**Colostrum pasteuriser with filling stand**

**Who and why**
- For dairy farms, which buy from our equipment catalogue through dealers.
- Calves need clean colostrum at any hour. Farms store it in closed 4 L bags and want one water bath to thaw, pasteurise and warm them, and a stand for filling them.

**Capacity and heat**
- Four bags at once; 21 kg with whatever holds them.
- Bath from 15 to 60 °C within 75 minutes.
- During the hold, all colostrum within 1 °C of the bath.
- Cooling the bath from 60 to 40 °C within 10 minutes, with mains water at 12 °C.

**Must fit**
- Our bag: about 360 x 255 mm flat, 26 mm neck with two 34 mm collars, two 5 mm holes 152 mm apart in its foot. Bags may arrive frozen at -18 °C.
- Supply: 380 V, three phases, neutral and earth, 16 A IEC 60309 plug; 9.2 kW.
- Cold water: G3/4, up to 6 bar.
- Drain: 20 mm hose to a floor gully, empty within 15 minutes. Someone will pull the hose with 100 N.

**Size and mass**
- Machine within 1000 x 900 mm on the floor and 1200 mm high, lid shut.
- Loading edge no higher than 1000 mm; pouring height no higher than 1450 mm.
- At most 130 kg dry, stand included.
- The stand is moved about, and stands free on a floor with a 2 % fall.

**Safety and surroundings**
- Wet dairy room, washed daily; electrics to IP54; outside easy to wipe.
- Opening the lid stops whatever could injure a hand. Emergency stop within reach.
- No heating without water, or above 65 °C, even if the controller fails.
- The main wearing parts can be replaced on the farm.

**Business**
- 100 a year.
- Upper middle of the market: cost matters, but reliability and a clean look matter more.

---

## Why the bags have to turn

A full bag is about 48 mm thick. If it hangs still, heat reaches its middle by conduction: with a half thickness of 24 mm and a diffusivity of 0.14 mm²/s, the core needs about 70 minutes to close nine tenths of the gap to the bath. A circulating pump stirs the water but not the colostrum. So I turn the bags over and over, about an axis along their length, which stirs both.

Each bag lies in a flat plastic cassette, and four cassettes stand side by side in a rack on a level axis. They stand in two pairs, one on each side of the axis. Within a pair they sit 76 mm apart, which leaves 18 mm between faces that bulge by about 8 mm each. The rack sweeps about 465 mm. The tank is 563 x 617 mm inside, and the water stands 90 mm above the axis. Parked upright, the cassette handles stand clear of the water.

## Heat, water and the 16 A plug

The bath holds 563 x 617 x 416 mm, or 145 L. Three 3 kW heaters, one a phase, draw 13.6 A each and warm it in 145 x 4.19 x 45 / 9 = 3040 s, or 51 minutes. Foam 25 mm thick covers most of the tank's walls and of the floor between its supports.

To cool, a valve lets in 12 L/min and the overflow runs: 145/12 x ln(48/28) = 6.5 minutes. The inlet enters more than 150 mm above the overflow, so bath water can't be drawn back. It sits on the rear wall, outside the electrical room.

A slotted guard covers the heaters. The low-water float and a 65 °C cut-out lie in series with the heater contactor's coil, with no software between. The float sits about 190 mm above the heaters.

## A rack held at both ends

Rack and load weigh about 28 kg. Carried from one end only, they'd put 275 N x 0.338 m = 93 N m into the bearings, and through them into a 1.5 mm tank wall. With a plain bush at the far end, the drive side carries half the weight at 129 mm, or 18 N m. That is 12 MPa in a 25 mm shaft.

Two welded bosses never line up exactly, and I don't want to bore them after welding. So the rack sits on a short pilot at the drive end, driven by four pins between rubber rings, and may lean a little. At 30 N m each pin carries 30 / (4 x 0.029) = 260 N. The far end runs on an 8 mm land in an acetal bush, in a blind boss that needs no seal.

The shaft, two sealed 6205 bearings and two lip seals form one cartridge in a turned housing, pushed in from the dry side. A weep hole between seals and bearings shows a leak before it reaches them.

## Torque for a lopsided load

The worst load is two full cassettes on one side, in air: 51.5 N x (0.137 + 0.061) m = 10 N m. Seals and water come on top. A 90 W motor with a 50:1 worm gives 0.61 x 50 x 0.55 = 17 N m, which leaves little in hand if it sits straight on the shaft. A 22:44 toothed belt doubles that to 0.61 x 50 x 2 x 0.55 x 0.97 = 33 N m, rated at 30, and 14 turns a minute. At rest the worm's friction alone might hold the rack. But loading starts on one side, with hands in the rack, and a worm that runs at 55% can slip back once shaken. The motor therefore has a spring-applied brake of 1 N m. Through worm and belt that is 1 x 50 x 2 = 100 N m at the rack, against 10 N m from the worst load. Its coil is fed from the motor's own terminals, so it grips when the motor's contactor drops. It makes the motor 50 mm longer, which leaves 37 mm to the lip of the rear post. How hard it jerks a full rack to a stop is to be tested. The reducer slides in slots of a folded 4 mm plate to tension the belt. A sensor sees a flag once a turn, and by it the controller parks the handles upward.

## Keeping cassettes in, upside down

Inverted, the four cassettes push outward with 206 N. Four separate latches would mean four things to forget. One 4 x 18 mm arm folds over all of them instead. It pivots at one side of the rack and clicks into a leaf catch at the other, which takes half, 103 N; the arm sees about 39 MPa. When the lid closes, it pushes a forgotten arm over, so that it falls into its catch.

## The cassette

We need four cassettes a set, 400 a year. A welded wire basket with 8 x 6 cells has 63 crossings a face, or over 50,000 welds a year. I mould it in polypropylene, of a grade for -18 to 60 °C. Both halves are the same piece, one turned over, so one mould makes all 800. Pegs hold the bag's foot, half rings hold its neck, and two snap latches close it.

## Tank, skin and lid

At 100 a year, press tools for the metalwork don't pay. Tank, skin, lid and cabinet are 304 stainless, laser-cut and folded, and all but the screwed-on skin panels are TIG-welded; bosses and shafts are turned. Cross tubes leave the tank floor spans of 138 mm. Under 4.1 kPa, 1.5 mm sheet sees 0.0041 x 138² / (2 x 1.5²) = 17 MPa. The wider walls will bulge by some millimetres; how far is to be measured. The visible skin is polished for wiping.

The lid swings to 95 degrees on a gas spring, which is also its stop. A 60 N push on the open lid, 685 mm from the hinge against a lever of 107 mm, pulls the spring with about 400 N with the lid's own weight. As the spring sits outboard, the near hinge carries about 500 N. Each hinge is therefore screwed through the 1 mm lid into a 3 mm plate with pressed nuts.

## One hinged cabinet over the whole drive bay

Drive and controls share the right-hand end. A fixed box in front of the drive would fit: 145 mm of drive plus 119 mm of switchgear and skin makes the machine about 910 mm long. It loses because it blocks the way to heaters, seals and belt. I hang the cabinet itself on hinges, with the switchgear on its inside; it swings 100 degrees and opens everything at once. A keyed lock makes it the guard for belt and terminals.

Mains cable, power trunk and signal trunk cross the gap in hanging loops, clamped at both ends. Field wires end on a terminal strip on the bulkhead. The emergency stop and the lid switch act through a safety relay on both contactors and the fill valve.

## A stand that stays put

The stand holds one cassette upright under a lift-out funnel. It has a three-armed 5 mm base and a 40 mm post. With front arms of 210 mm, splayed wide, the bag would hang about 18 mm in front of the base's tipping line, and the stand would tip at about 5 degrees. Free-standing equipment usually bears 10. So the front arms are 240 mm long and point further forward, 80 degrees apart, which puts the tipping line about 57 mm in front of the bag. Stand, funnel and full cassette weigh about 13.8 kg, with their centre 648 mm up and 131 mm behind that line: atan(131/648) = 11 degrees. The post's 3 mm wall helps, as its weight stands behind the bag. The base takes 76 mm more floor at the front, where feet and buckets go, but still ends under the cassette.

## Assembly and service

Frame and legs are welded first, then the tank with its bosses, then sill, posts, header and rim. Foam, skin and bulkhead follow, then heaters, guard and bush. The rack is lowered in and its stub slid into the bush; the bearing cartridge enters from the dry side. Drive, lid and wired cabinet come last. Heaters and drive come out through the open cabinet.

## Check against the brief

- Four bags, 21 kg: **met**. The rack takes them, and each set has four cassettes; with three, a quarter of every full batch would have to wait.
- Heating: **met**, 51 minutes for the bath; a frozen load adds to that.
- Colostrum within 1 °C: **to be tested**.
- Cooling: **met**, 6.5 minutes for the water.
- Our bag: **met** unfrozen; its 255 mm lie in a room of 259 mm, its neck in 26 mm rings, and its holes on 4.4 mm pegs 152 mm apart. One frozen upright keeps its bulge and needs a push into an inner slot. That it goes in is **not shown**: the bulge has to be measured against the 18 mm gap, or the buyer asked to freeze bags flat.
- Supply and water: **met**, 380 V, 9.2 kW, about 14.3 A, G3/4; 6 bar **to be tested**.
- Drain: about 8 minutes through the 15 mm bore; **to be timed** with a hose. Hose pull of 100 N: **met** straight out, where a brace under the floor takes it and the stub bends with 100 x 0.078 = 8 N m, or about 5 MPa; a sideways pull turns the elbow on its thread with 100 x 0.197 = 20 N m, and is **to be tested**; if it turns, the valve needs a bracket on the frame.
- Floor space: **met**, 881 x 792 mm over gas spring, inlet and hose tail, without plug and hose. Height: **met**, about 1040 mm.
- Loading edge: **met**, 885 mm with its seal. Pouring height: **met**, 1292 mm.
- Mass: about 102 kg dry by estimate; **to be weighed**.
- Free-standing on a 2 % fall: **met by estimate**. With a full bag the stand tips at about 11 degrees, or if the cassette is dragged out about 340 mm. It can be lifted after 115 mm. The stand must be carried, not dragged: pulled at a height of 1 m, it tips forward at 13.8 x 9.81 x 0.131 / 1 = 18 N, while sliding it takes about 41 N even at a friction of 0.3. This stays **open**, as the stand is moved about: the buyer has yet to say whether carrying will do, or it needs wheels. A hole in the base allows a bolt.
- Lid and emergency stops, dry cut-out: **met in the circuit**, to be proved on the first machine. That includes a lopsided rack, which the brake must hold still when the lid opens.
- Never above 65 °C: **not shown**. A cut-out of nominally 65 °C leaves nothing for its tolerance; it must be replaced by a lower one, still above the 61 °C at which the controller drops the contactor.
- Emergency stop within reach: **missed**. It sits about 860 mm up, but under a closed flip guard, which must go so that one blow works it.
- IP54: **to be tested**. Two open 4 mm drain holes in the sill would miss it, so each drain has a sintered M5 plug; that drips still get out through the plugs is to be tested too. The plugs' threads end 0.8 mm above the sill's upper face, so that much water stays lying there; they must become 1 mm shorter. Wiping and service access: **met**, with a polished skin; heaters, seals, bearings and belt come out through the open cabinet, and the bush once the rack is out.
- Cost: **not costed**. The cassette mould is the largest tool for few parts. Mould, parts and labour have to be priced before release.

The model that follows shows the set's four cassettes: one in the stand and three in the rack.

design.py (build123d, millimetres) builds the pieces and their assembly, and ends with product, the parts list, where each made piece names the folder of its shop programs. Its other words: bodies: what moves as one, the first standing still; joins: how the copies of a body hold; joints: a tree, each at 0 in the pose drawn; after: joints that move first; holds_by: the pair that keeps a setting, or hand, or load; loose: taken away before the rest moves; stops: copies that meet at the end of a range; loops: pins that close a linkage; couples: gears, screws, belts and cables; cables: drawn only; order: each copy with the way it comes from, and how far; show: about six seconds of the product at work; comes_out: pulls right out; along: threaded on before the wire is fixed; limbs: a latch, tab or flap that bends as part of its piece; carries: the load of its use; yearly: how many are made in a year; spec: the ratings, loads, sizes and flows of such a product; drives: what moves each axis; tools: tool points with their payload; unit: two parts of one bought reducer or screw. Part 1 of 5:

FILE: design.py
"""Colostrum pasteuriser: a stainless water bath with a turning cassette rack, its control cabinet, and a filling stand."""

import functools
import math

from build123d import *


# The cabinet's seam is x = 0, the middle of the tub is y = 0.
# Places on upright walls are (u, v): across and up from the rack's axis.

# ---- Stock and standards
SKIN, PANEL_T, TANK_T, FOAM = 1.2, 1, 1.5, 25
SEAM, PAN_R = 0.2, 3  # root gap of a welded corner; bend radius of rim, lid and cabinet
G12, G34, G114 = (20.955, 1.814), (26.441, 1.814), (41.91, 2.309)  # ISO 228 pipe threads: diameter, pitch
M12F, M12G, M16F, M22F, M25F = (12, 1), (12, 1.5), (16, 1.5), (22, 1.5), (25, 1.5)
PITCH = {3: 0.5, 4: 0.7, 5: 0.8, 6: 1, 8: 1.25}
CLEAR = {3: 3.4, 4: 4.5, 5: 5.5, 6: 6.6, 8: 9}
CLINCH = {4: (5.4, 7.9, 2), 5: (6.4, 8.7, 2)}  # shank, body, height
JOURNAL, CLIP_D, CLIP_T, CLIP_PLAY = 8, 6, 0.7, 0.4  # pins for DIN 6799 clips

# ---- Tub
TUB_L, TUB_W = 680, 680
SIDE = TUB_W / 2
SKIN_LO, SKIN_HI = 141, 846
POST_W, POST_LIP, POST_TAB, POST_TAB_LO = 57, 31, 49, 100
POST_FLANGE, PANEL_WRAP, PANEL_LIP, BAY_LIP = 55, 25, 15, 19
LEG_H, LEG_TOP, LEG_FOOT, LEG_LIP, LEG_T, LEG_INSET = 152, 72, 52, 18, 2, 88
RIM_L, RIM_W, RIM_X, RIM_TOP = 631, 676, -362.5, 879
TUBE, TUBE_T, TUBE_R, TUBE_VENT, RAIL_X, RAIL_L = 30, 1.2, 3, 4, -24, 626
FRAME_TOP = LEG_H + TUBE
RAIL_Y = SIDE - SKIN - TUBE / 2
CROSS_L = 2 * RAIL_Y - TUBE
CROSS_PITCH = 168
CROSS_XS = [-POST_W - 1 - TUBE / 2 - k * CROSS_PITCH for k in range(4)]
TANK_L, TANK_W, TANK_X, TANK_R = 566, 620, -367, 3.5
TANK_H = RIM_TOP - SKIN - FRAME_TOP
DRIVE_WALL, IDLE_WALL, TANK_FLOOR = TANK_X + TANK_L / 2, TANK_X - TANK_L / 2, FRAME_TOP + TANK_T
BULKHEAD = -POST_W + SKIN + PANEL_T  # its dry face
BULKHEAD_W, BULKHEAD_H, BULKHEAD_V = 614, 648, -10
PANEL_SCREW_ZS, BAY_SCREW_Y, WRAP_SCREW_Y, END_SCREW_Y = (212, 512, 812), 298, 327, 300
ANGLE_Y, ANGLE_W, ANGLE_H = 277, 60, 656
FOAM_H, FOAM_Z = 640, 505

# ---- Bath fittings
AXIS_Z = 510
HEATERS = [(u, -288) for u in (-130, 0, 130)]
PROBE, THERMOSTAT = (250, -170), (215, -262)
FLOATS = [(258, -85), (-258, 75)]  # low water, and bath full
SENSOR_PORTS = [PROBE, THERMOSTAT, *FLOATS]
FILL_X, FILL_Z, FILL_OUT, FILL_DROP = -480, 760, 32, 45  # on the rear wall, outside the electrical room
HEATER_BOSS, SENSOR_BOSS, VENT_BOSS = (55, 50, 35, 22), (30, 27, 28, 16), (25, 22, SIDE - PANEL_T - TANK_W / 2, 14)  # across, lip, length, thread
VENT_X, VENT_Z = -377, 759
DRAIN_X, DRAIN_Y, DRAIN_Z, DRAIN_BORE, DRAIN_D = -375, -175, 73, 20, 28
ELBOW_ARM, ENGAGE, VALVE_Y, VALVE_L = 33, 13, -290, 66
LEVER_Z, LEVER_L = 126, 95  # 12 below the skirt, 42 behind it and 23 under the frame
TAIL_L, TAIL_D, TAIL_AF, TAIL_HEX, TAIL_BORE = 49, 20, 30, 10, 15
STUB_L = FRAME_TOP - DRAIN_Z - ELBOW_ARM + ENGAGE
NIPPLE_L = DRAIN_Y - ELBOW_ARM - VALVE_Y - VALVE_L / 2 + 2 * ENGAGE
OVERFLOW_X, OVERFLOW_Y, OVERFLOW_D, OVERFLOW_T, OVERFLOW_LO, WATER_LEVEL = -340, 280, 25, 1.5, 115, 600  # its foot takes a 25 mm hose
BRACE_W, BRACE_T, PIPE_STAY_Z = 44, 2, 570
GUARD_L, GUARD_W, GUARD_T, GUARD_Z, GUARD_LIP, GUARD_X = 490, 400, 0.8, 252, 18, -345
GUARD_POSTS = [(x, y) for x in (-220, 220) for y in (-178, 178)]
GUARD_SLOT, GUARD_GRID, GUARD_PLUG = (60, 8), (78, 24, 6, 14), 8
GUARD_POST_D, GUARD_POST_H = 16, GUARD_Z - GUARD_T - TANK_FLOOR
BAY_X, SILL_DRAIN_YS = -26, (-130, 160)
GLAND_Y, EARTH_HOLE_Y, WEEP_HOLE_Y, VALVE_HOLE_Y, EARTH_STUD = 48, -222, -65, 248, (-245, -240)

# ---- Rack drive, all of it
PAD_D, PAD_BORE, PAD_LIP, PAD_PCD, PAD_RELIEF = 104, 62, 72, 88, (63, 7)
PAD_L = BULKHEAD - PANEL_T - DRIVE_WALL
HOUSING_D, HOUSING_L, HOUSING_FLANGE, HOUSING_BORE, HOUSING_PCD = 74, 90, 8, 44, 63
SPIGOT_L, ORING_Z, ORING = 30, -14, (58, 2.5)
SEAL_D, SEAL_W, WEEP_D, WEEP_Z, WEEP_THREAD = 47, 7, 4.2, 13, 8
SHAFT_D, BEARING_D, BEARING_W, SPACER_L = 25, 52, 15, 42  # 6205
BEARING_SEAT, PULLEY_SEAT = SHAFT_D + 0.01, SHAFT_D - 0.01  # k5 and h6
BEARING_SPAN = 2 * BEARING_W + SPACER_L
PLATE_X = BULKHEAD + HOUSING_L
SHAFT_X = PLATE_X - BEARING_SPAN
PLATE_T, PLATE_W, PLATE_LO, PLATE_HI, PLATE_R = 4, 94, -90, 226, 5
PLATE_RIB, PLATE_RIB_LO, PLATE_RIB_HI = 30, -40, 176
PULLEY_GAP, FLAG_T, FLAG_R, PULLEY_W = 12, 3, 70, 28
PULLEY_X = PLATE_X + PULLEY_GAP + FLAG_T
BELT_PITCH, BELT_W, BELT_LINE, RACK_TEETH, MOTOR_TEETH, BELT_CENTRES = 8, 20, 0.69, 44, 22, 186  # HTD 8M, 640 long
WORM_RATIO, WORM_CENTRES, REDUCER_W, REDUCER_PCD, OUTPUT_D, OUTPUT_L = 50, 30, 58, 65, 14, 63  # size 030
REDUCER_X = PLATE_X - REDUCER_W / 2
OUTPUT_COLLAR = PULLEY_X - REDUCER_X - OUTPUT_L / 2
KEYS = {25: (8, 7, 4, 25), 22: (6, 6, 3.5, 25), 14: (5, 5, 3, 20)}  # DIN 6885 by shaft: width, height, seat, length
WASHER_T = 4

# ---- Rack, all of it
RACK_SPAN, RACK_T, RACK_W, RACK_LO, RACK_HI, RACK_CORNER = 414, 3, 376, -150, 108, 48
RACK_WINDOW_US, RACK_WINDOW_VS, RACK_EAR = (38, 166), (-112, 86), 24
SLOTS, SLOT_V = (-137, -61, 61, 137), -10  # 18 between cassettes, for the bulge of their faces when full
GUIDE_W, GUIDE_DEEP, GUIDE_LO, GUIDE_HI, GUIDE_T, GUIDE_MOUTH, GUIDE_FLARE = 62.8, 20, -128, 112, 1, 20, 17
ROD_D, ROD_OFFSET = 8, 17
KEEPER_X, KEEPER_T, KEEPER_H, KEEPER_LO = 85, 4, 18, 137  # it passes between handle and latch, 1 above the cassettes
KEEPER_U, KEEPER_V, KEEPER_LEG, SPINDLE_D = 180, 98, 7, 10
NOSE_LO, NOSE_HI, NOSE_REACH = 100, 110, 7
CATCH_W, CATCH_T, CATCH_V, CATCH_SCREWS, CATCH_KNEE, CATCH_RAMP, CATCH_TAB, CATCH_WINDOW = 30, 0.8, 35, (-8, 8), 116, 30, 20, 12
CATCH_BAR_W, CATCH_BAR_T = 24, 3
HUB_D, HUB_FLANGE, HUB_FLANGE_T, HUB_L, HUB_PILOT, HUB_PCD, HUB_BORE = 40, 76, 8, 35, 36, 58, 22
COUPLING_PIN, COUPLING_GAP, COUPLING_RING = 8, 3.5, (14, 4)
PILOT_L = COUPLING_GAP + RACK_T + 1
RACK_FACE = RACK_SPAN / 2 + RACK_T
HUB_X = TANK_X + RACK_FACE + COUPLING_GAP
SHAFT_WET = SHAFT_X - HUB_X - HUB_L
SHAFT_DRY = PULLEY_X + PULLEY_W - 1 - SHAFT_X
BUSH_LAND, BUSH_RELIEF = (-12, -4), 1.2
IDLE_BOSS_D, IDLE_BOSS_L, IDLE_LIP, BUSH_D, BUSH_L, BUSH_FLANGE, BUSH_PLAY, END_FLOAT = 45, 36, 20, 35, 26, 3, 0.5, 2.5
IDLE_NECK = TANK_X - RACK_FACE - IDLE_WALL - TANK_T - IDLE_BOSS_L - BUSH_FLANGE - END_FLOAT

# ---- Lid
LID_Z, LID_SKIRT, LID_H, LID_BEVEL = 882, 8, 31, 35
LINER_T, LINER_UP, GASKET_T, GASKET_BAND = 0.5, 1, 6, 10  # lid and cabinet both leave their gasket a gap of 4
LID_SLOPE = math.degrees(math.atan2(LID_H - LID_SKIRT, LID_BEVEL))
LID_AXIS_Y, LID_AXIS_Z, LID_OPEN, LID_HINGE_XS = 347, 884, 95, (-200, 200)
HINGE_L, HINGE_D, HINGE_T, HINGE_SCREWS = 60, 12, 3, (-18, 18)
RIM_SCREW_Z, BEVEL_SCREW, BACKING_T, RIM_PLATE_H = 861, 19, 5, 26
LID_PLATE_W, LID_PLATE_T = 30, 3
STAY_FOOT, STAY_HEAD, STAY_EYE, STAY_BODY = (-69, 815), (216, 899), 10, 250  # (y, z)
LUG_T, LUG_L, LUG_H = 3, 70, 27
LUG_X, STAY_X = RIM_X - RIM_L / 2 - LUG_T, -TUB_L - 7  # the lug's outer face, and the shoulders of the gas spring's pins
STAY_SHUT = math.dist(STAY_FOOT, STAY_HEAD)
HANDLE_L, HANDLE_W, HANDLE_T, HANDLE_SLOPE = 160, 24, 2, 18
HANDLE_OUT, HANDLE_UP, HANDLE_FEET = 7, 24, (3, 26)  # its front edge from the lid's, and its feet along the bevel
REED, REED_D = (-64, -120), 10

# ---- Cabinet
CAB_GAP, CAB_COLLAR, CAB_OUT, CAB_Z = 4, 46, 180, 500.5
CAB_W, CAB_H, FACE_W, FACE_H = 664, 689, 608, 624
CAB_RETURN, GASKET_INSET = 25, 5
CAB_AXIS, CAB_OPEN, CAB_HINGE_ZS, CAB_HINGE_SCREW_XS = (2, 347), 100, (214, 787), (-24, 26)
HINGE_PLATE_W, HINGE_PLATE_ENDS = 34, (FRAME_TOP - CAB_HINGE_ZS[0] + SEAM, CAB_HINGE_ZS[0] - CAB_Z + CAB_H / 2 - SKIN - SEAM)
SILL_PIN, DOOR_PIN, PIN_FOOT, DOOR_STAY_W, DOOR_STAY_T, DOOR_STAY_Z = (-20, 107), (25, 147), 24, 18, 3, 150.5
LATCH_ZS, LATCH_SCREWS, LATCH_XS = (187, 814), (-14, 14), (-12, 14)
TONGUE_Y, TONGUE_H = -301, 9
LOCK, LOCK_PIN_X, LOCK_PIN_D, LOCK_H, HOOK_T, LOCK_BOSS = (25, -255), -15, 6, 28, 3, (24, 22)  # under the near corner
DISPLAY_Y, DISPLAY, DISPLAY_CUT = -195, (108, 142, 11), (85, 119)
STOP_Y, LIGHT_Y, LIGHT_D, LIGHT_WEDGE, PANEL_HOLE = -55, 194, 68, 7, 22.3  # IEC 60947-5-1 hole
ISOLATOR_Z, ISOLATOR_W, ISOLATOR_SCREWS = 721, 60, 48
FAN_Z, FAN_CUT, AERIAL_Z = 420, 92, 775
GEAR_W, GEAR_H, GEAR_T, GEAR_Z, STANDOFF_L, STANDOFF_D = 540, 470, 1.5, 445, 14, 14
GEAR_X = CAB_OUT - SKIN - STANDOFF_L - GEAR_T
GEAR_SCREWS = [(u, v) for u in (-252, 252) for v in (-218, 218)]
DIN_L, DIN_W, DIN_H, DIN_SCREWS = 180, 35, 7.5, (-75, 75)  # EN 60715 top-hat rail
ROW_A, ROW_B, ROW_C, DIN_U = 160, 10, -140, 160
DIN_RAILS = [(u, v) for v in (ROW_A, ROW_B, ROW_C) for u in (DIN_U, -DIN_U)]
BRACKET_X, BRACKET_Y, BRACKET_Z, BRACKET, BRACKET_FOOT, BRACKET_SCREWS = 27, 135, 400, (34, 129, 2), 40, (-14, -31)
BRACKET_HOLES, BUSHING_D, POWER_D, SIGNAL_D = (56, 84, 112), 22, 14, 8  # the mains cable, H07RN-F 5G2.5, and the power trunk, 8G2.5, are 14 across
CLIP_RISE, SADDLE = 10, (26, 34)  # a clipped cable's middle above its wall, and the room in a wire saddle
FIELD_RAIL, GEAR_EARTH, SHELL_EARTH_Y = (185, 30), (0, -220), 150
BOARD_L, BOARD_W, BOARD_T, BOARD_UP, BOARD_V = 100, 80, 1.6, 8.5, 10
BOARD_POLES, BOARD_ROW = (-26, 0, 26), 33  # its terminals
BOARD_HOLES = [(u, v) for u in (-45, 45) for v in (-35, 35)]
INLET_X, INLET_Z, INLET_SCREWS = -170, 330, [(u, v) for u in (-38, 38) for v in (-38, 38)]

# ---- Filling stand: its origin is on the floor, under the post
STAND_X, STAND_Y, STAND_POST, STAND_POST_R, STAND_H = 701, -125, 40, 4, 1170
STAND_POST_T = 3  # a heavy wall, whose weight steadies the stand
BASE_T, BASE_Y, BASE_HEEL, BASE_TOE, BASE_SPREAD, BASE_TIP, BASE_NOTCH = 5, -13, 186, 240, 140, 80, 77
ANCHOR = (-38, 45)
CAP_T, WEB_T = 2, 2
STAND_POST_L = STAND_H - BASE_T - CAP_T
CRADLE_T, CRADLE_W, CRADLE_LO, CRADLE_HI, CRADLE_BACK = 1.5, 66, 672, 1086, 23
FLOOR_L, FLOOR_H, FLOOR_NOSE, TOP_L, TOP_H, TOP_NOSE = 292, 36, 30, 132, 28, 21
SPOUT_REACH, SHELF_R, SHELF_T, SHELF_ZS, SHELF_HOLES, WEB_L = 145, 34, 3, (1120, 1163), (26, 32), 108
SPOUT_L, SPOUT_TAPER, SPOUT_TOP, SPOUT_TIP, SPOUT_WALL, SPOUT_COLLAR = 110, 84, 31, 20, 1, 6
SPOUT_NOSE, SPOUT_NOSE_L = 15, 14  # finds the bag's neck from 3.5 aside
FUNNEL_D, FUNNEL_NECK, FUNNEL_CONE, FUNNEL_BAND, FUNNEL_LIP, FUNNEL_T, FUNNEL_R = 149, 42, 96, 24, 2, 0.8, 3
FUNNEL_STEP = (4, 2)  # under the band: in, and down
RING_D, RING_W, RING_T, RING_Z, RING_ARC = 56, 26, 1, 60, 359
FUNNEL_Z = SHELF_ZS[1] + SHELF_T

# ---- Cassette half: x along it, y toward the handle, z = 0 on the parting
CASE_X, CASE_BACK, CASE_FRONT, CASE_H, CASE_R, CASE_EDGE = 187, -124, 140, 28, 18, 6
CASE_WALL, CASE_FACE, CASE_FLANGE, CASE_LIP, CASE_DRAFT, CASE_BEAD = 2.5, 4, 3, 6, 1.5, 1
DIP, DIP_FLOOR, NECK_D, NECK_COLLAR = 20, 45, 26, 34
CELL, CELLS, RIB, GRID_RIB, LATTICE_DRAFT = (44.5, 38), (8, 6), 6.5, 2.5, 3
WINDOW, WINDOW_Y = (13, 12), 125.5
FIN_X, FIN_T, FIN_YS = 204, 2.5, [y - 7 * k for y in (116, -78) for k in range(4)]
GRIP_X, GRIP_Y, GRIP_R, GRIP_BEND = 61, 178, 7.5, 13
SNAP_X, SNAP_W, SNAP_T, SNAP_L, SNAP_BARB, STRIKE_H, SNAP_BAR = -123, 34, 1.7, 25, 1.7, 14, 10
KNUCKLE_X, KNUCKLE_Y, KNUCKLE_D, KNUCKLE_W, PIN_D, PIN_L = 150, -139, 8, 12, 3, 36  # the knuckles stop the cassette under the funnel
FOOT_T, FOOT_PITCH, FOOT_OUT, FOOT_ZS = 2.5, 7.5, 5, (10, 23)  # a pair of ribs behind each knuckle
PEG_X, PEG_Y, PEG_D, SOCKET_D = 158, 76, 4.4, 9
NECK_X, BAG_TOP = CASE_X - DIP + CASE_LIP, 195
RODS = [(u - math.copysign(ROD_OFFSET, u), SLOT_V + CASE_BACK - FOOT_OUT + 0.1 - ROD_D / 2) for u in SLOTS] + [(0, KEEPER_LO - ROD_D / 2)]

BOTH = (-1, 1)
UP = (Align.CENTER, Align.CENTER, Align.MIN)
DOWN = (Align.CENTER, Align.CENTER, Align.MAX)


# ---------------------------------------------------------------- Places and modelling aids

def at(origin, z=(0, 0, 1), x=None):
    return Plane(origin, x_dir=x, z_dir=z).location


def on_wall(x, u=0, v=0):
    """On an upright wall across the rack's axis, facing the cabinet."""
    return at((x, u, AXIS_Z + v), (1, 0, 0), (0, 1, 0))


def on_gear(u=0, v=0, h=0):
    """On the electrical plate, facing the tub."""
    return at((GEAR_X - h, -u, GEAR_Z + v), (-1, 0, 0), (0, -1, 0))


FLIP = Rot(180, 0, 0)
MID_SLOPE, SLOPE_RUN = (CAB_COLLAR + CAB_OUT) / 2, CAB_OUT - CAB_COLLAR


def on_desk(y, way=1):
    """On the cabinet's upper slope (way = 1) or its lower one, from the middle of the seam."""
    fall = (CAB_H - FACE_H) / 2
    return at((MID_SLOPE, y, way * (CAB_H + FACE_H) / 4), (fall, 0, way * SLOPE_RUN), (SLOPE_RUN, 0, -way * fall))


def on_cheek(z, way):
    """On the cabinet's near (way = -1) or far slanted side, from the middle of the seam."""
    fall = (CAB_W - FACE_W) / 2
    return at((MID_SLOPE, way * (CAB_W + FACE_W) / 4, z - CAB_Z), (fall, way * SLOPE_RUN, 0), (-way * SLOPE_RUN, fall, 0))


def on_bevel(x):
    """Where a hinge screw enters the lid's rear bevel, from the middle of the lid's lower edge."""
    return Pos(x, RIM_W / 2, LID_SKIRT) * Rot(-LID_SLOPE, 0, 0) * Pos(0, -BEVEL_SCREW)


def bolt_circle(d):
    return [(d / 2 * math.cos(a), d / 2 * math.sin(a)) for a in (math.radians(45 + 90 * k) for k in range(4))]


def square(pitch):
    return [(u * pitch / 2, v * pitch / 2) for u in (-1, 1) for v in (-1, 1)]


def flat(points, plane=Plane.XY):
    """A face through points, which faces the way of its plane."""
    area = sum(a[0] * b[1] - a[1] * b[0] for a, b in zip(points, [*points[1:], points[0]]))
    return Face(Wire.make_polygon([plane.from_local_coords(p) for p in (points if area > 0 else points[::-1])]))


def profile(*corners):
    """Half the section of a turned piece, through (diameter, z) or (diameter, z, chamfer)."""
    spots, points = [Vector(c[0] / 2, c[1]) for c in corners], []
    for k, (corner, spot) in enumerate(zip(corners, spots)):
        neighbours = (spots[k - 1], spots[(k + 1) % len(spots)])
        points += [spot + (n - spot).normalized() * corner[2] for n in neighbours] if len(corner) > 2 else [spot]
    return flat([(p.X, p.Y) for p in points], Plane.XZ)


def block(xs, ys, zs, mode=Mode.ADD):
    with Locations((min(xs), min(ys), min(zs))):
        Box(*(abs(b - a) for a, b in (xs, ys, zs)), align=Align.MIN, mode=mode)


def post(d, z0, z1, places=((0, 0),), mode=Mode.ADD):
    with Locations(*places), Locations((0, 0, min(z0, z1))):
        Cylinder(d / 2, abs(z1 - z0), align=UP, mode=mode)


def bore(d, z0, z1, places=((0, 0),)):
    post(d, z0, z1, places, Mode.SUBTRACT)


def pierce(d, places):
    """Holes through a sheet, one at each place on its face."""
    bore(d, -5, 5, places)


def hexagon(af, z0, z1, mode=Mode.ADD):
    with BuildSketch(Plane.XY.offset(z0)) as outline:
        RegularPolygon(af / 2, 6, major_radius=False)
    extrude(outline.sketch, z1 - z0, mode=mode)


def slab(length, width, radius, z0, z1, mode=Mode.ADD):
    with BuildSketch(Plane.XY.offset(z0)) as outline:
        RectangleRounded(length, width, radius)
    extrude(outline.sketch, z1 - z0, mode=mode)


def folded(t, *faces, radius=None):
    """Sheet metal from its sharp-cornered faces. The first runs anticlockwise as seen from outside; each later one
    begins with the edge on which it is bent from an earlier one. Where faces meet otherwise, a weld seam is left.
    A shallow air bend comes out at a wider radius."""
    inner, faces = lambda angle: max(radius or t, math.floor(100 * t / abs(angle))), [[Vector(p) for p in face] for face in faces]
    sides = lambda face: list(zip(face, [*face[1:], face[0]]))
    normal = lambda face: sum((a.cross(b) for a, b in sides(face)), Vector()).normalized()

    def meet(side, other):
        way = (side[1] - side[0]).normalized()
        lo, hi = sorted((p - side[0]).dot(way) for p in other)
        return all((p - side[0]).cross(way).length < 1e-4 for p in other) and min(hi, (side[1] - side[0]).length) - max(lo, 0) > 1

    bends, back = [], [[0] * len(face) for face in faces]
    for k in range(1, len(faces)):
        j, i = next((j, i) for j in range(k) for i, side in enumerate(sides(faces[j])) if meet(side, faces[k][:2]))
        a, b = sides(faces[j])[i]
        if (b - a).dot(faces[k][1] - faces[k][0]) > 0:
            faces[k] = [*faces[k][1::-1], *faces[k][:1:-1]]
        bends.append((j, i, k))
    turn = lambda j, i, k: normal(faces[j]).get_signed_angle(normal(faces[k]), sides(faces[j])[i][1] - faces[j][i])
    for j, face in enumerate(faces):
        for i, side in enumerate(sides(face)):
            for k, other in enumerate(faces):
                for m in (m for m, s in enumerate(sides(other)) if k != j and meet(side, s)):
                    half, bent = math.tan(math.radians(turn(j, i, k)) / 2), (j, i, k) in bends or (k, m, j) in bends
                    back[j][i] = t * max(half, 0) + (inner(turn(j, i, k)) * abs(half) if bent else SEAM / 2)
    flats = []
    for face, setbacks in zip(faces, back):
        inward = [normal(face).cross(b - a).normalized() for a, b in sides(face)]
        corners = []
        for i, p in enumerate(face):
            m, n, c = inward[i - 1], inward[i], inward[i - 1].dot(inward[i])
            corners.append(p + (m * (setbacks[i - 1] - c * setbacks[i]) + n * (setbacks[i] - c * setbacks[i - 1])) / (1 - c * c))
        flats.append(corners)
    solids = [Solid.extrude(Face(Wire.make_polygon(f)), normal(f) * -t) for f in flats]
    for j, i, k in bends:
        (a, b), out, angle = sides(flats[j])[i], normal(faces[j]), turn(j, i, k)
        way = (b - a).normalized()
        p, q = a + way * max((flats[k][1] - a).dot(way), 0), b + way * min((flats[k][0] - b).dot(way), 0)
        axis = Axis(p - out * (inner(angle) + t), way) if angle > 0 else Axis(p + out * inner(angle), -way)
        solids.append(Solid.revolve(Face(Wire.make_polygon([p, q, q - out * t, p - out * t])), abs(angle), axis))
    return solids[0].fuse(*solids[1:]).clean()


def ring_of(length, width, z):
    return [(-length / 2, -width / 2, z), (length / 2, -width / 2, z), (length / 2, width / 2, z), (-length / 2, width / 2, z)]


def pan(*rings):
    """The faces of a pan: the first ring is its floor, and four walls run from each ring to the next."""
    return [rings[0], *([a[k - 1], a[k], b[k], b[k - 1]] for a, b in zip(rings, rings[1:]) for k in range(4))]


def flange(a, b, way):
    return [a, b, Vector(b) + Vector(way), Vector(a) + Vector(way)]


# ---------------------------------------------------------------- Frame and skin

def make_leg():
    """A tapered angle with two return lips; the origin is the outer corner of its foot."""
    top = LEG_H - 0.4
    lip = LEG_FOOT + (LEG_TOP - LEG_FOOT) * top / LEG_H
    with BuildPart() as part:
        add(folded(LEG_T,
                   [(0, 0, 0), (0, 0, LEG_H), (-LEG_TOP, 0, LEG_H), (-LEG_FOOT, 0, 0)],
                   [(0, 0, 0), (0, 0, LEG_H), (0, LEG_TOP, LEG_H), (0, LEG_FOOT, 0)],
                   flange((-LEG_FOOT, 0, 0), (-lip, 0, top), (0, LEG_LIP, 0)),
                   flange((0, LEG_FOOT, 0), (0, lip, top), (-LEG_LIP, 0, 0))))
    return part.part


def square_tube(size, wall, length, radius=TUBE_R):
    with BuildPart() as part:
        slab(size, size, radius, 0, length)
        slab(size - 2 * wall, size - 2 * wall, radius - wall, 0, length, Mode.SUBTRACT)
    return part.part


def make_frame_rail():
    return square_tube(TUBE, TUBE_T, RAIL_L)


def make_cross_tube():
    with BuildPart() as part:
        add(square_tube(TUBE, TUBE_T, CROSS_L))
        pierce(TUBE_VENT, [at((0, -TUBE / 2, CROSS_L / 2), (0, 1, 0))])  # lets the air out while it is welded shut
    return part.part


def post_blank():
    """The front corner post; the origin is on the floor under its outer corner."""
    top, root = SKIN_HI - SKIN, FRAME_TOP + 4
    return folded(SKIN,
                  [(0, 0, SKIN_LO), (0, 0, top), (-POST_W, 0, top), (-POST_W, 0, root), (-POST_W + 4, 0, root), (-POST_W + 4, 0, root - 2),
                   (-POST_W, 0, root - 2), (-POST_W, 0, SKIN_LO), (-POST_TAB, 0, SKIN_LO), (-POST_TAB, 0, POST_TAB_LO), (-5, 0, POST_TAB_LO), (-5, 0, SKIN_LO)],
                  flange((0, 0, SKIN_LO), (0, 0, top), (0, POST_LIP, 0)),
                  flange((-POST_W, 0, root), (-POST_W, 0, top), (0, POST_FLANGE, 0)))


def make_front_post():
    with BuildPart() as part:
        add(post_blank())
        pierce(CLEAR[5], [at((-POST_W, SIDE - BAY_SCREW_Y, z), (1, 0, 0)) for z in PANEL_SCREW_ZS])
        pierce(CLEAR[4], [at((LATCH_XS[0], 0, z + dz), (0, 1, 0)) for z in LATCH_ZS for dz in LATCH_SCREWS])
    return part.part


def make_rear_post():
    with BuildPart() as part:
        add(post_blank().mirror(Plane.XZ))
        pierce(CLEAR[5], [at((-POST_W, BAY_SCREW_Y - SIDE, z), (1, 0, 0)) for z in PANEL_SCREW_ZS])
        pierce(CLEAR[5], [at((CAB_HINGE_SCREW_XS[0], 0, z + dz), (0, 1, 0)) for z in CAB_HINGE_ZS for dz in HINGE_SCREWS])
    return part.part


def bay_ledge(*back):
    """A ledge between the posts, with a lip for the cabinet's gasket. Its outline runs on through (x, y) to the back."""
    y = SIDE - POST_LIP - SEAM
    half = [(x, y, 0) for x, y in ((0, y), (-4, y), (-4, y + 2), *back)]
    return folded(SKIN, half + [(x, -y, z) for x, y, z in half[::-1]], flange((0, -y, 0), (0, y, 0), (0, 0, -BAY_LIP)))


def make_header():
    with BuildPart() as part:
        add(bay_ledge((0, SIDE - POST_LIP + 2 - SEAM), (0, SIDE), (-POST_W, SIDE)))
    return part.part


def make_sill():
    """It lies on the near legs, and butts against the round corners of the frame's tubes."""
    corner = TUBE_R - math.sqrt(TUBE_R ** 2 - (TUBE_R - SKIN) ** 2)
    x, y, rail = -SKIN - SEAM, SIDE - SKIN - 0.5, CROSS_L / 2 + corner
    with BuildPart() as part:
        add(bay_ledge((x, SIDE - POST_LIP + 2 - SEAM), (x, y), (RAIL_X, y), (RAIL_X, rail), (-POST_W - 1 - corner, rail)).mirror(Plane.XY))
        pierce(M25F[0] + 0.4, [(BAY_X, GLAND_Y)])
        pierce(CLINCH[5][0], [(BAY_X, y) for y in SILL_DRAIN_YS])
        pierce(M12G[0] + 0.2, [(BAY_X, y) for y in (EARTH_HOLE_Y, WEEP_HOLE_Y, VALVE_HOLE_Y)])
        pierce(CLEAR[6], [(LOCK_PIN_X, LOCK[1])])
        pierce(JOURNAL + SEAM, [SILL_PIN])
    return part.part


def make_corner_angle():
    """Welded to the tank's end; it carries the skin's screws."""
    h, depth = ANGLE_H / 2, IDLE_WALL + TUB_L - PANEL_T
    with BuildPart() as part:
        add(folded(SKIN, [(0, 0, -h), (0, 0, h), (0, ANGLE_W, h), (0, ANGLE_W, -h)], flange((0, 0, -h), (0, 0, h), (depth, 0, 0))))
        pierce(CLINCH[5][0], [at((0, y - ANGLE_Y, z - PANEL_SCREW_ZS[1]), (1, 0, 0)) for y in (WRAP_SCREW_Y, END_SCREW_Y) for z in PANEL_SCREW_ZS])
    return part.part


def side_panel():
    left, right, root = -TUB_L, -POST_W, FRAME_TOP + 4
    with BuildPart() as part:
        add(folded(PANEL_T,
                   [(left, 0, SKIN_LO), (right - SEAM, 0, SKIN_LO), (right - SEAM, 0, root - 2), (right - 4, 0, root - 2), (right - 4, 0, root), (right, 0, root),
                    (right, 0, SKIN_HI), (left, 0, SKIN_HI)],
                   flange((left, 0, SKIN_HI), (right, 0, SKIN_HI), (0, PANEL_LIP, 0)),
                   flange((left, 0, SKIN_LO), (left, 0, SKIN_HI), (0, PANEL_WRAP, 0)),
                   flange((right, 0, root), (right, 0, SKIN_HI), (0, POST_FLANGE - 2, 0))))
        pierce(CLEAR[5], [at((left, SIDE - WRAP_SCREW_Y, z), (1, 0, 0)) for z in PANEL_SCREW_ZS])
        pierce(CLINCH[5][0], [at((right, SIDE - BAY_SCREW_Y, z), (1, 0, 0)) for z in PANEL_SCREW_ZS])
    return part.part


def make_front_panel():
    with BuildPart() as part:
        add(side_panel())
        pierce(M16F[0] + 1, [at((VENT_X, 0, VENT_Z), (0, 1, 0))])
    return part.part


def make_rear_panel():
    with BuildPart() as part:
        add(side_panel().mirror(Plane.XZ))
        pierce(CLINCH[5][0], [at((INLET_X + u, 0, INLET_Z + v), (0, 1, 0)) for u, v in INLET_SCREWS])
        pierce(SENSOR_BOSS[0] + 1, [at((FILL_X, 0, FILL_Z), (0, 1, 0))])
    return part.part


def make_end_panel():
    y = SIDE - PANEL_WRAP - 0.5
    with BuildPart() as part:
        add(folded(PANEL_T, [(0, -y, SKIN_LO), (0, -y, SKIN_HI), (0, y, SKIN_HI), (0, y, SKIN_LO)], flange((0, -y, SKIN_HI), (0, y, SKIN_HI), (PANEL_LIP, 0, 0))))
        pierce(CLEAR[5], [at((0, way * END_SCREW_Y, z), (1, 0, 0)) for way in (-1, 1) for z in PANEL_SCREW_ZS])
        pierce(16.5, [at((0, *STAY_FOOT), (1, 0, 0))])  # steadies the gas spring's boss
    return part.part


def make_bulkhead():
    with BuildPart() as part:
        with BuildSketch(), Locations((0, BULKHEAD_V)):
            RectangleRounded(BULKHEAD_W, BULKHEAD_H, 4)
        extrude(amount=-PANEL_T)
        pierce(PAD_BORE + 3, [(0, 0)])
        pierce(CLEAR[6], bolt_circle(PAD_PCD))
        pierce(HEATER_BOSS[0] + 3, HEATERS)
        pierce(SENSOR_BOSS[0] + 4, SENSOR_PORTS)
        pierce(CLEAR[5], [(way * BAY_SCREW_Y, z - AXIS_Z) for way in (-1, 1) for z in PANEL_SCREW_ZS])
        pierce(CLINCH[4][0], [(FIELD_RAIL[0] + u, FIELD_RAIL[1]) for u in DIN_SCREWS])
        pierce(CLEAR[5], [(BRACKET_Y, BRACKET_Z + dz - AXIS_Z) for dz in BRACKET_SCREWS])
        pierce(6, [EARTH_STUD])
    return part.part


def foam_slab(length, height, holes=()):
    with BuildPart() as part:
        Box(length, height, FOAM, align=UP)
        for d, places in holes:
            bore(d, 0, FOAM, places)
    return part.part


def make_front_foam():
    return foam_slab(TANK_L, FOAM_H, [(VENT_BOSS[0] + 8, [(VENT_X - TANK_X, VENT_Z - FOAM_Z)])])


def make_rear_foam():
    return foam_slab(TANK_L, FOAM_H, [(SENSOR_BOSS[0] + 8, [(TANK_X - FILL_X, FILL_Z - FOAM_Z)])])


def make_end_foam():
    return foam_slab(2 * ANGLE_Y - 10, FOAM_H, [(26, [(-STAY_FOOT[0], STAY_FOOT[1] - FOAM_Z)])])


def make_corner_foam():
    """Fills the corner behind the angle, which would else lead from the floor into the cabinet."""
    with BuildPart() as part:
        block((3, ANGLE_W - 1), (-FOAM_H / 2, FOAM_H / 2), (0, FOAM))
    return part.part


def make_drive_foam():
    with BuildPart() as part:
        block((POST_FLANGE + 2 - SIDE, SIDE - POST_FLANGE - 2), (FRAME_TOP + 1 - AXIS_Z, 274), (0, FOAM))
        bore(PAD_D + 8, 0, FOAM)
        bore(HEATER_BOSS[0] + 6, 0, FOAM, HEATERS)
        bore(SENSOR_BOSS[0] + 4, 0, FOAM, SENSOR_PORTS)
    return part.part


def make_floor_foam():
    return foam_slab(CROSS_PITCH - TUBE - 4, CROSS_L - 8)


def make_drain_foam():
    """It stops short of the drain's brace."""
    x = CROSS_PITCH / 2 - TUBE / 2 - 2
    with BuildPart() as part:
        block((-x, x), (DRAIN_Y + BRACE_W / 2 + 5, CROSS_L / 2 - 4), (0, FOAM))
        bore(OVERFLOW_D + 6, 0, FOAM, [(OVERFLOW_X - CROSS_XS[1] + CROSS_PITCH / 2, OVERFLOW_Y)])
    return part.part


# ---------------------------------------------------------------- Tank

def tank_half():
    """The front wall with half the floor; the origin is the middle of the floor's underside."""
    x, y = TANK_L / 2 - TANK_T, -TANK_W / 2
    return folded(TANK_T, [(-x, y, 0), (x, y, 0), (x, y, TANK_H), (-x, y, TANK_H)], flange((-x, y, 0), (x, y, 0), (0, -y, 0)), radius=TANK_R)


def make_tank_front():
    with BuildPart() as part:
        add(tank_half())
        pierce(VENT_BOSS[1] + SEAM, [at((VENT_X - TANK_X, -TANK_W / 2, VENT_Z - FRAME_TOP), (0, 1, 0))])
        pierce(DRAIN_D - 4 + SEAM, [(DRAIN_X - TANK_X, DRAIN_Y)])
        pierce(GUARD_PLUG + SEAM, [(GUARD_X - TANK_X + x, y) for x, y in GUARD_POSTS if y < 0])
    return part.part


def make_tank_rear():
    with BuildPart() as part:
        add(tank_half().mirror(Plane.XZ))
        pierce(OVERFLOW_D + SEAM, [(OVERFLOW_X - TANK_X, OVERFLOW_Y)])
        pierce(SENSOR_BOSS[1] + SEAM, [at((FILL_X - TANK_X, TANK_W / 2, FILL_Z - FRAME_TOP), (0, 1, 0))])
        pierce(GUARD_PLUG + SEAM, [(GUARD_X - TANK_X + x, y) for x, y in GUARD_POSTS if y > 0])
    return part.part


def tank_wall():
    with BuildPart() as part:
        with BuildSketch() as outline:
            with Locations((0, FRAME_TOP - AXIS_Z + TANK_H / 2)):
                Rectangle(TANK_W, TANK_H)
            fillet(outline.vertices().group_by(Axis.Y)[0], TANK_R + TANK_T)
        extrude(amount=-TANK_T)
    return part.part


def make_drive_wall():
    with BuildPart() as part:
        add(tank_wall())
        pierce(PAD_LIP + SEAM, [(0, 0)])
        pierce(HEATER_BOSS[1] + SEAM, HEATERS)
        pierce(SENSOR_BOSS[1] + SEAM, SENSOR_PORTS)
    return part.part


def make_idle_wall():
    with BuildPart() as part:
        add(tank_wall())
        pierce(IDLE_LIP + SEAM, [(0, 0)])
        pierce(JOURNAL + SEAM, [(STAY_FOOT[0], STAY_FOOT[1] - AXIS_Z)])
    return part.part


def make_rim():
    """The stepped top rim; the origin is the middle of its top."""
    with BuildPart() as part:
        add(folded(SKIN, *pan(ring_of(RIM_L, RIM_W, 0), ring_of(RIM_L, RIM_W, SKIN_HI - RIM_TOP)), radius=PAN_R))
        with Locations((TANK_X - RIM_X, 0)):
            Box(TANK_L - 2 * TANK_T, TANK_W - 2 * TANK_T, 10, mode=Mode.SUBTRACT)
        pierce(REED_D, [(REED[0] - RIM_X, REED[1])])
        pierce(CLEAR[5], [at((x + dx, RIM_W / 2, RIM_SCREW_Z - RIM_TOP), (0, 1, 0)) for x in LID_HINGE_XS for dx in HINGE_SCREWS])
    return part.part


def backing_plate(ends, width):
    """Welded behind thin sheet, and tapped for a hinge's screws."""
    with BuildPart() as part:
        with BuildSketch(), Locations((sum(ends) / 2, 0)):
            RectangleRounded(ends[1] - ends[0], width, 2)
        extrude(amount=BACKING_T)
        bore(5, 0, BACKING_T, [(x, 0) for x in HINGE_SCREWS])
    return part.part


def make_rim_plate():
    return backing_plate((-HINGE_L / 2, HINGE_L / 2), RIM_PLATE_H)


def weld_boss(sizes, thread):
    """A threaded socket with a lip that locates it in the tank's wall."""
    d, lip, length, depth = sizes
    relief = math.ceil(thread[0] + 1)
    with BuildPart() as part:
        revolve(profile((relief, -TANK_T), (lip, -TANK_T, 0.3), (lip, 0), (d, 0), (d, length, 0.5), (thread[0], length, 0.5), (thread[0], length - depth), (relief, length - depth)), Axis.Z)
    return part.part


def make_heater_boss():  # G1 1/4
    return weld_boss(HEATER_BOSS, G114)


def make_sensor_boss():  # G1/2
    return weld_boss(SENSOR_BOSS, G12)


def make_vent_boss():  # M16 x 1.5
    return weld_boss(VENT_BOSS, M16F)


def make_housing_pad():
    """Its bore is relieved beside the weld, which draws it in."""
    wide, deep = PAD_RELIEF
    with BuildPart() as part:
        revolve(profile((wide, -TANK_T, 0.7), (PAD_LIP, -TANK_T, 0.3), (PAD_LIP, 0), (PAD_D, 0), (PAD_D, PAD_L, 0.5), (PAD_BORE, PAD_L, 1), (PAD_BORE, deep + 1), (wide, deep)), Axis.Z)
        bore(6, PAD_L - 16, PAD_L, bolt_circle(PAD_PCD))
    return part.part


def make_idle_boss():
    floor = IDLE_BOSS_L - BUSH_L
    with BuildPart() as part:
        revolve(profile((0, -TANK_T), (IDLE_LIP, -TANK_T, 0.3), (IDLE_LIP, 0), (IDLE_BOSS_D, 0), (IDLE_BOSS_D, IDLE_BOSS_L, 0.5), (BUSH_D, IDLE_BOSS_L, 0.5), (BUSH_D, floor - 2), (0, floor - 2)), Axis.Z)
    return part.part


def make_idle_bush():
    """0.08 tight in its boss, and kept in by the stub's shoulder. Press, heat and water take 0.25 of its play;
    the short land still lets the stub lean 1.8 degrees, and the wall bulge by 10."""
    inside, outside = SHAFT_D + BUSH_PLAY, BUSH_D + 0.08
    with BuildPart() as part:
        revolve(profile((inside + BUSH_RELIEF, -BUSH_L), (outside, -BUSH_L, 0.8), (outside, 0), (BUSH_D + 7, 0), (BUSH_D + 7, BUSH_FLANGE, 0.4), (inside + BUSH_RELIEF, BUSH_FLANGE, 1),
                        (inside, BUSH_LAND[1]), (inside, BUSH_LAND[0])), Axis.Z)
    return part.part


def clip_groove(foot, grip):
    return foot + grip + CLIP_PLAY, foot + grip + CLIP_PLAY + CLIP_T + 0.05


def clip_pin(plug, across, foot, grip):
    """A weld-in pin: a plug in the sheet, a foot on it, and a journal with a groove for a DIN 6799 clip."""
    d, (low, high) = JOURNAL - 0.05, clip_groove(foot, grip)
    with BuildPart() as part:
        revolve(profile((0, -plug), (JOURNAL, -plug, 0.3), (JOURNAL, 0), (across, 0), (across, foot, 0.4), (d, foot), (d, low), (CLIP_D, low), (CLIP_D, high), (d, high), (d, high + 1.6, 0.4), (0, high + 1.6)), Axis.Z)
    return part.part


PINS = {  # plug, across, foot, grip
    "Stay boss": (TANK_T, 16, IDLE_WALL - STAY_X, STAY_EYE),
    "Lid pin": (LUG_T, 16, LUG_X - STAY_X, STAY_EYE),
    "Sill pin": (SKIN, PIN_FOOT, LEG_H - DOOR_STAY_Z, DOOR_STAY_T),
    "Door pin": (SKIN, PIN_FOOT, CAB_Z - CAB_H / 2 - DOOR_STAY_Z, DOOR_STAY_T),
}


def make_stay_boss():
    return clip_pin(*PINS["Stay boss"])


def make_drain_stub():  # G3/4
    with BuildPart() as part:
        revolve(profile((DRAIN_BORE, -TANK_T), (DRAIN_D - 4, -TANK_T, 0.3), (DRAIN_D - 4, 0), (DRAIN_D, 0), (DRAIN_D, STUB_L - 21), (G34[0], STUB_L - 20), (G34[0], STUB_L, 1.3), (DRAIN_BORE, STUB_L)), Axis.Z)
    return part.part


def make_drain_nipple():  # G3/4 at both ends
    with BuildPart() as part:
        revolve(profile((DRAIN_BORE, 0), (G34[0], 0, 1.3), (G34[0], NIPPLE_L, 1.3), (DRAIN_BORE, NIPPLE_L)), Axis.Z)
    return part.part


def hose_tail_blank():
    with BuildPart() as part:
        revolve(profile((TAIL_BORE, -ENGAGE - 1), (G34[0], -ENGAGE - 1, 1.3), (G34[0], -4), (23.5, -4), (23.5, 0), (35, 0, 1.5), (35, TAIL_HEX, 1.5), (TAIL_D + 1, TAIL_HEX),
                        (TAIL_D + 1, TAIL_L - 8), (TAIL_D - 1, TAIL_L), (TAIL_BORE, TAIL_L)), Axis.Z)
    return part.part


def make_hose_tail():  # G3/4, for a 20 mm hose
    with BuildPart() as part:
        add(hose_tail_blank())
        hexagon(TAIL_AF, -20, TAIL_L, Mode.INTERSECT)
    return part.part


def round_tube(d, wall, length):
    with BuildPart() as part:
        post(d, 0, length)
        bore(d - 2 * wall, 0, length)
    return part.part


def make_overflow_pipe():
    return round_tube(OVERFLOW_D, OVERFLOW_T, WATER_LEVEL - OVERFLOW_LO)


def make_pipe_stay():
    """Ties the overflow's top to the rear wall."""
    r = OVERFLOW_D / 2 + 6
    with BuildPart() as part:
        with BuildSketch():
            Circle(r)
            Rectangle(2 * r, TANK_W / 2 - TANK_T - OVERFLOW_Y, align=(Align.CENTER, Align.MIN))
        extrude(amount=BRACE_T)
        pierce(OVERFLOW_D + SEAM, [(0, 0)])
    return part.part


def make_drain_brace():
    """Under two cross tubes; it takes a push on the hose tail off the tank's floor."""
    with BuildPart() as part:
        slab(CROSS_PITCH + TUBE - 2 * TUBE_R, BRACE_W, 3, -BRACE_T, 0)
        pierce(DRAIN_D + SEAM, [(DRAIN_X - CROSS_XS[1] + CROSS_PITCH / 2, 0)])
    return part.part


def make_guard_post():
    top = GUARD_POST_H
    with BuildPart() as part:
        revolve(profile((0, -TANK_T), (GUARD_PLUG, -TANK_T, 0.3), (GUARD_PLUG, 0), (GUARD_POST_D, 0), (GUARD_POST_D, top, 0.6), (4.5, top), (4.5, top + 1.6), (6, top + 1.6), (6, top + 10, 0.7), (0, top + 10)), Axis.Z)
    return part.part


def make_heater_guard():
    x, y = GUARD_L / 2, GUARD_W / 2
    with BuildPart() as part:
        add(folded(GUARD_T, ring_of(GUARD_L, GUARD_W, 0), *(flange((-x, way * y, 0), (x, way * y, 0), (0, 0, -GUARD_LIP)) for way in (-1, 1))))
        with BuildSketch(), GridLocations(*GUARD_GRID):
            SlotOverall(*GUARD_SLOT)
        extrude(amount=-GUARD_T, mode=Mode.SUBTRACT)
        pierce(7, GUARD_POSTS)
    return part.part


# ---------------------------------------------------------------- Rack drive

def key_seat(d, z):
    """Cuts the seat of a round-ended key into the +y side of a shaft."""
    width, height, depth, length = KEYS[d]
    with BuildSketch(Plane((0, d / 2 - depth, z), (0, 0, 1), (0, 1, 0))) as seat:
        SlotOverall(length, width)
    extrude(seat.sketch, height, mode=Mode.SUBTRACT)


def keyed_bore(d, z0, z1, play=0):
    width, height, depth, _ = KEYS[d]
    bore(d + play, z0, z1)
    block((-width / 2 - play / 2, width / 2 + play / 2), (0, d / 2 - depth + height + 0.3), (z0, z1), Mode.SUBTRACT)


WEEP = at((0, 0, WEEP_Z), (0, -1, 0))


def make_bearing_housing():
    spigot, seat, seals = PAD_BORE - 0.06, HOUSING_L - BEARING_SPAN, -SPIGOT_L + 2 * SEAL_W + 1
    with BuildPart() as part:
        revolve(profile((SEAL_D, -SPIGOT_L, 0.8), (spigot, -SPIGOT_L, 1), (spigot, ORING_Z - 1.7), (ORING[0], ORING_Z - 1.7), (ORING[0], ORING_Z + 1.7), (spigot, ORING_Z + 1.7),
                        (spigot, 0), (PAD_D, 0, 0.5), (PAD_D, HOUSING_FLANGE, 0.5), (HOUSING_D, HOUSING_FLANGE), (HOUSING_D, HOUSING_L, 0.5), (BEARING_D, HOUSING_L, 0.6),
                        (BEARING_D, seat), (HOUSING_BORE, seat), (HOUSING_BORE, seals), (SEAL_D, seals)), Axis.Z)
        bore(CLEAR[6], 0, HOUSING_FLANGE, bolt_circle(PAD_PCD))
        bore(5, HOUSING_L - 12, HOUSING_L, bolt_circle(HOUSING_PCD))
        bore(WEEP_D, 0, HOUSING_D, [WEEP])  # a leaking seal drains here, ahead of the bearings
        bore(5, HOUSING_D / 2 - WEEP_THREAD, HOUSING_D, [WEEP])
    return part.part


DRY_KEY, WET_KEY, WET_END = BEARING_SPAN + PULLEY_GAP + 13, -SHAFT_WET - 18, 2 - SHAFT_WET - HUB_L - PILOT_L

def make_drive_shaft():
    """The origin is the collar's face against the inner bearing. The hub's seat has 0.02 of play."""
    with BuildPart() as part:
        revolve(profile((0, WET_END + 20), (8, WET_END + 20), (8, WET_END), (HUB_BORE - 0.02, WET_END, 1), (HUB_BORE - 0.02, -SHAFT_WET), (SHAFT_D, -SHAFT_WET, 0.6), (SHAFT_D, -6), (30, -6, 0.4), (30, 0, 0.4),
                        (BEARING_SEAT, 0), (BEARING_SEAT, BEARING_SPAN), (PULLEY_SEAT, BEARING_SPAN), (PULLEY_SEAT, SHAFT_DRY, 1), (8, SHAFT_DRY), (8, SHAFT_DRY - 20), (0, SHAFT_DRY - 20)), Axis.Z)
        key_seat(SHAFT_D, DRY_KEY)
        key_seat(HUB_BORE, WET_KEY)
    return part.part


def sleeve(inside, outside, length):
    with BuildPart() as part:
        revolve(profile((inside, 0, 0.3), (outside, 0, 0.3), (outside, length, 0.3), (inside, length, 0.3)), Axis.Z)
    return part.part


def make_inner_spacer():
    return sleeve(SHAFT_D + 0.2, 31, SPACER_L)


def make_outer_spacer():
    return sleeve(46, BEARING_D - 0.2, SPACER_L)


def make_pulley_spacer():
    with BuildPart() as part:
        revolve(profile((SHAFT_D + 0.2, 0, 0.3), (32, 0, 0.3), (32, 5), (40, 5, 0.3), (40, PULLEY_GAP, 0.3), (SHAFT_D + 0.2, PULLEY_GAP, 0.3)), Axis.Z)
    return part.part


def make_shaft_washer():
    with BuildPart() as part:
        post(34, 0, WASHER_T)
        pierce(CLEAR[8], [(0, 0)])
    return part.part


def make_output_washer():
    with BuildPart() as part:
        post(22, 0, WASHER_T)
        pierce(CLEAR[5], [(0, 0)])
    return part.part


OUTPUT_KEYS = (-OUTPUT_L / 2, OUTPUT_COLLAR + PULLEY_W / 2 - 0.5)


def make_output_shaft():  # 0.02 of play in reducer and pulley
    d, back, front = OUTPUT_D - 0.02, 1 - OUTPUT_L, OUTPUT_COLLAR + PULLEY_W - 1
    with BuildPart() as part:
        revolve(profile((0, back + 15), (5, back + 15), (5, back), (d, back, 0.6), (d, 0), (20, 0, 0.4), (20, OUTPUT_COLLAR, 0.4), (d, OUTPUT_COLLAR), (d, front, 0.6), (5, front), (5, front - 15), (0, front - 15)), Axis.Z)
        for z in OUTPUT_KEYS:
            key_seat(OUTPUT_D, z)
    return part.part


def make_drive_plate():
    """A channel that retains the bearings, and carries the reducer in slots that tension the belt. The belt's 800 N tilt the small pulley by 0.07 degrees."""
    u, web = PLATE_W / 2, PLATE_W / 2 - PLATE_T - PLATE_R - 2
    half = [(18, PLATE_LO), (web, PLATE_RIB_LO), (u, PLATE_RIB_LO), (u, PLATE_RIB_HI), (web, PLATE_RIB_HI), (web, PLATE_HI - 4), (web - 4, PLATE_HI)]
    with BuildPart() as part:
        add(folded(PLATE_T, [(x, v, PLATE_T) for x, v in half + [(-x, v) for x, v in half[::-1]]],
                   *(flange((way * u, PLATE_RIB_LO, PLATE_T), (way * u, PLATE_RIB_HI, PLATE_T), (0, 0, -PLATE_RIB)) for way in BOTH), radius=PLATE_R))
        pierce(46, [(0, 0)])
        pierce(CLEAR[5], bolt_circle(HOUSING_PCD))
        pierce(M12F[0] + 0.4, [(0, -FLAG_R)])
        with BuildSketch(), Locations((0, BELT_CENTRES - 2)):
            SlotCenterToCenter(10, 28, rotation=90)
            with Locations(*bolt_circle(REDUCER_PCD)):
                SlotCenterToCenter(10, CLEAR[6], rotation=90)
        extrude(amount=PLATE_T, mode=Mode.SUBTRACT)
    return part.part


def make_flag():
    with BuildPart() as part:
        with BuildSketch():
            Circle(24)
            with Locations((0, -FLAG_R / 2 - 4)):
                RectangleRounded(20, FLAG_R + 8, 3)
        extrude(amount=FLAG_T)
        keyed_bore(SHAFT_D, 0, FLAG_T, 0.3)
    return part.part


# ---------------------------------------------------------------- Rack

def make_rack_plate():
    u, ear, top = RACK_W / 2, RACK_EAR / 2, KEEPER_LO + 4
    half = [(u - RACK_CORNER, RACK_LO), (u, RACK_LO + RACK_CORNER), (u, RACK_HI), (ear, RACK_HI), (ear, top)]
    (inner, outer), (low, high) = RACK_WINDOW_US, RACK_WINDOW_VS
    with BuildPart() as part:
        with BuildSketch() as outline:
            Polygon(*half, *[(-x, v) for x, v in half[::-1]], align=None)
            fillet(outline.vertices(), 8)
            with Locations(*[(way * (inner + outer) / 2, (low + high) / 2) for way in BOTH]):
                RectangleRounded(outer - inner, high - low, 20, mode=Mode.SUBTRACT)
            with Locations((CATCH_BAR_T / 2 - KEEPER_U, CATCH_V)):
                Rectangle(CATCH_BAR_T + SEAM, CATCH_BAR_W + SEAM, mode=Mode.SUBTRACT)
        extrude(amount=-RACK_T)
        pierce(HUB_PILOT + 0.2, [(0, 0)])
        pierce(COUPLING_PIN + 0.4, bolt_circle(HUB_PCD))
        pierce(ROD_D + SEAM, [*RODS, (KEEPER_U, KEEPER_V)])
    return part.part
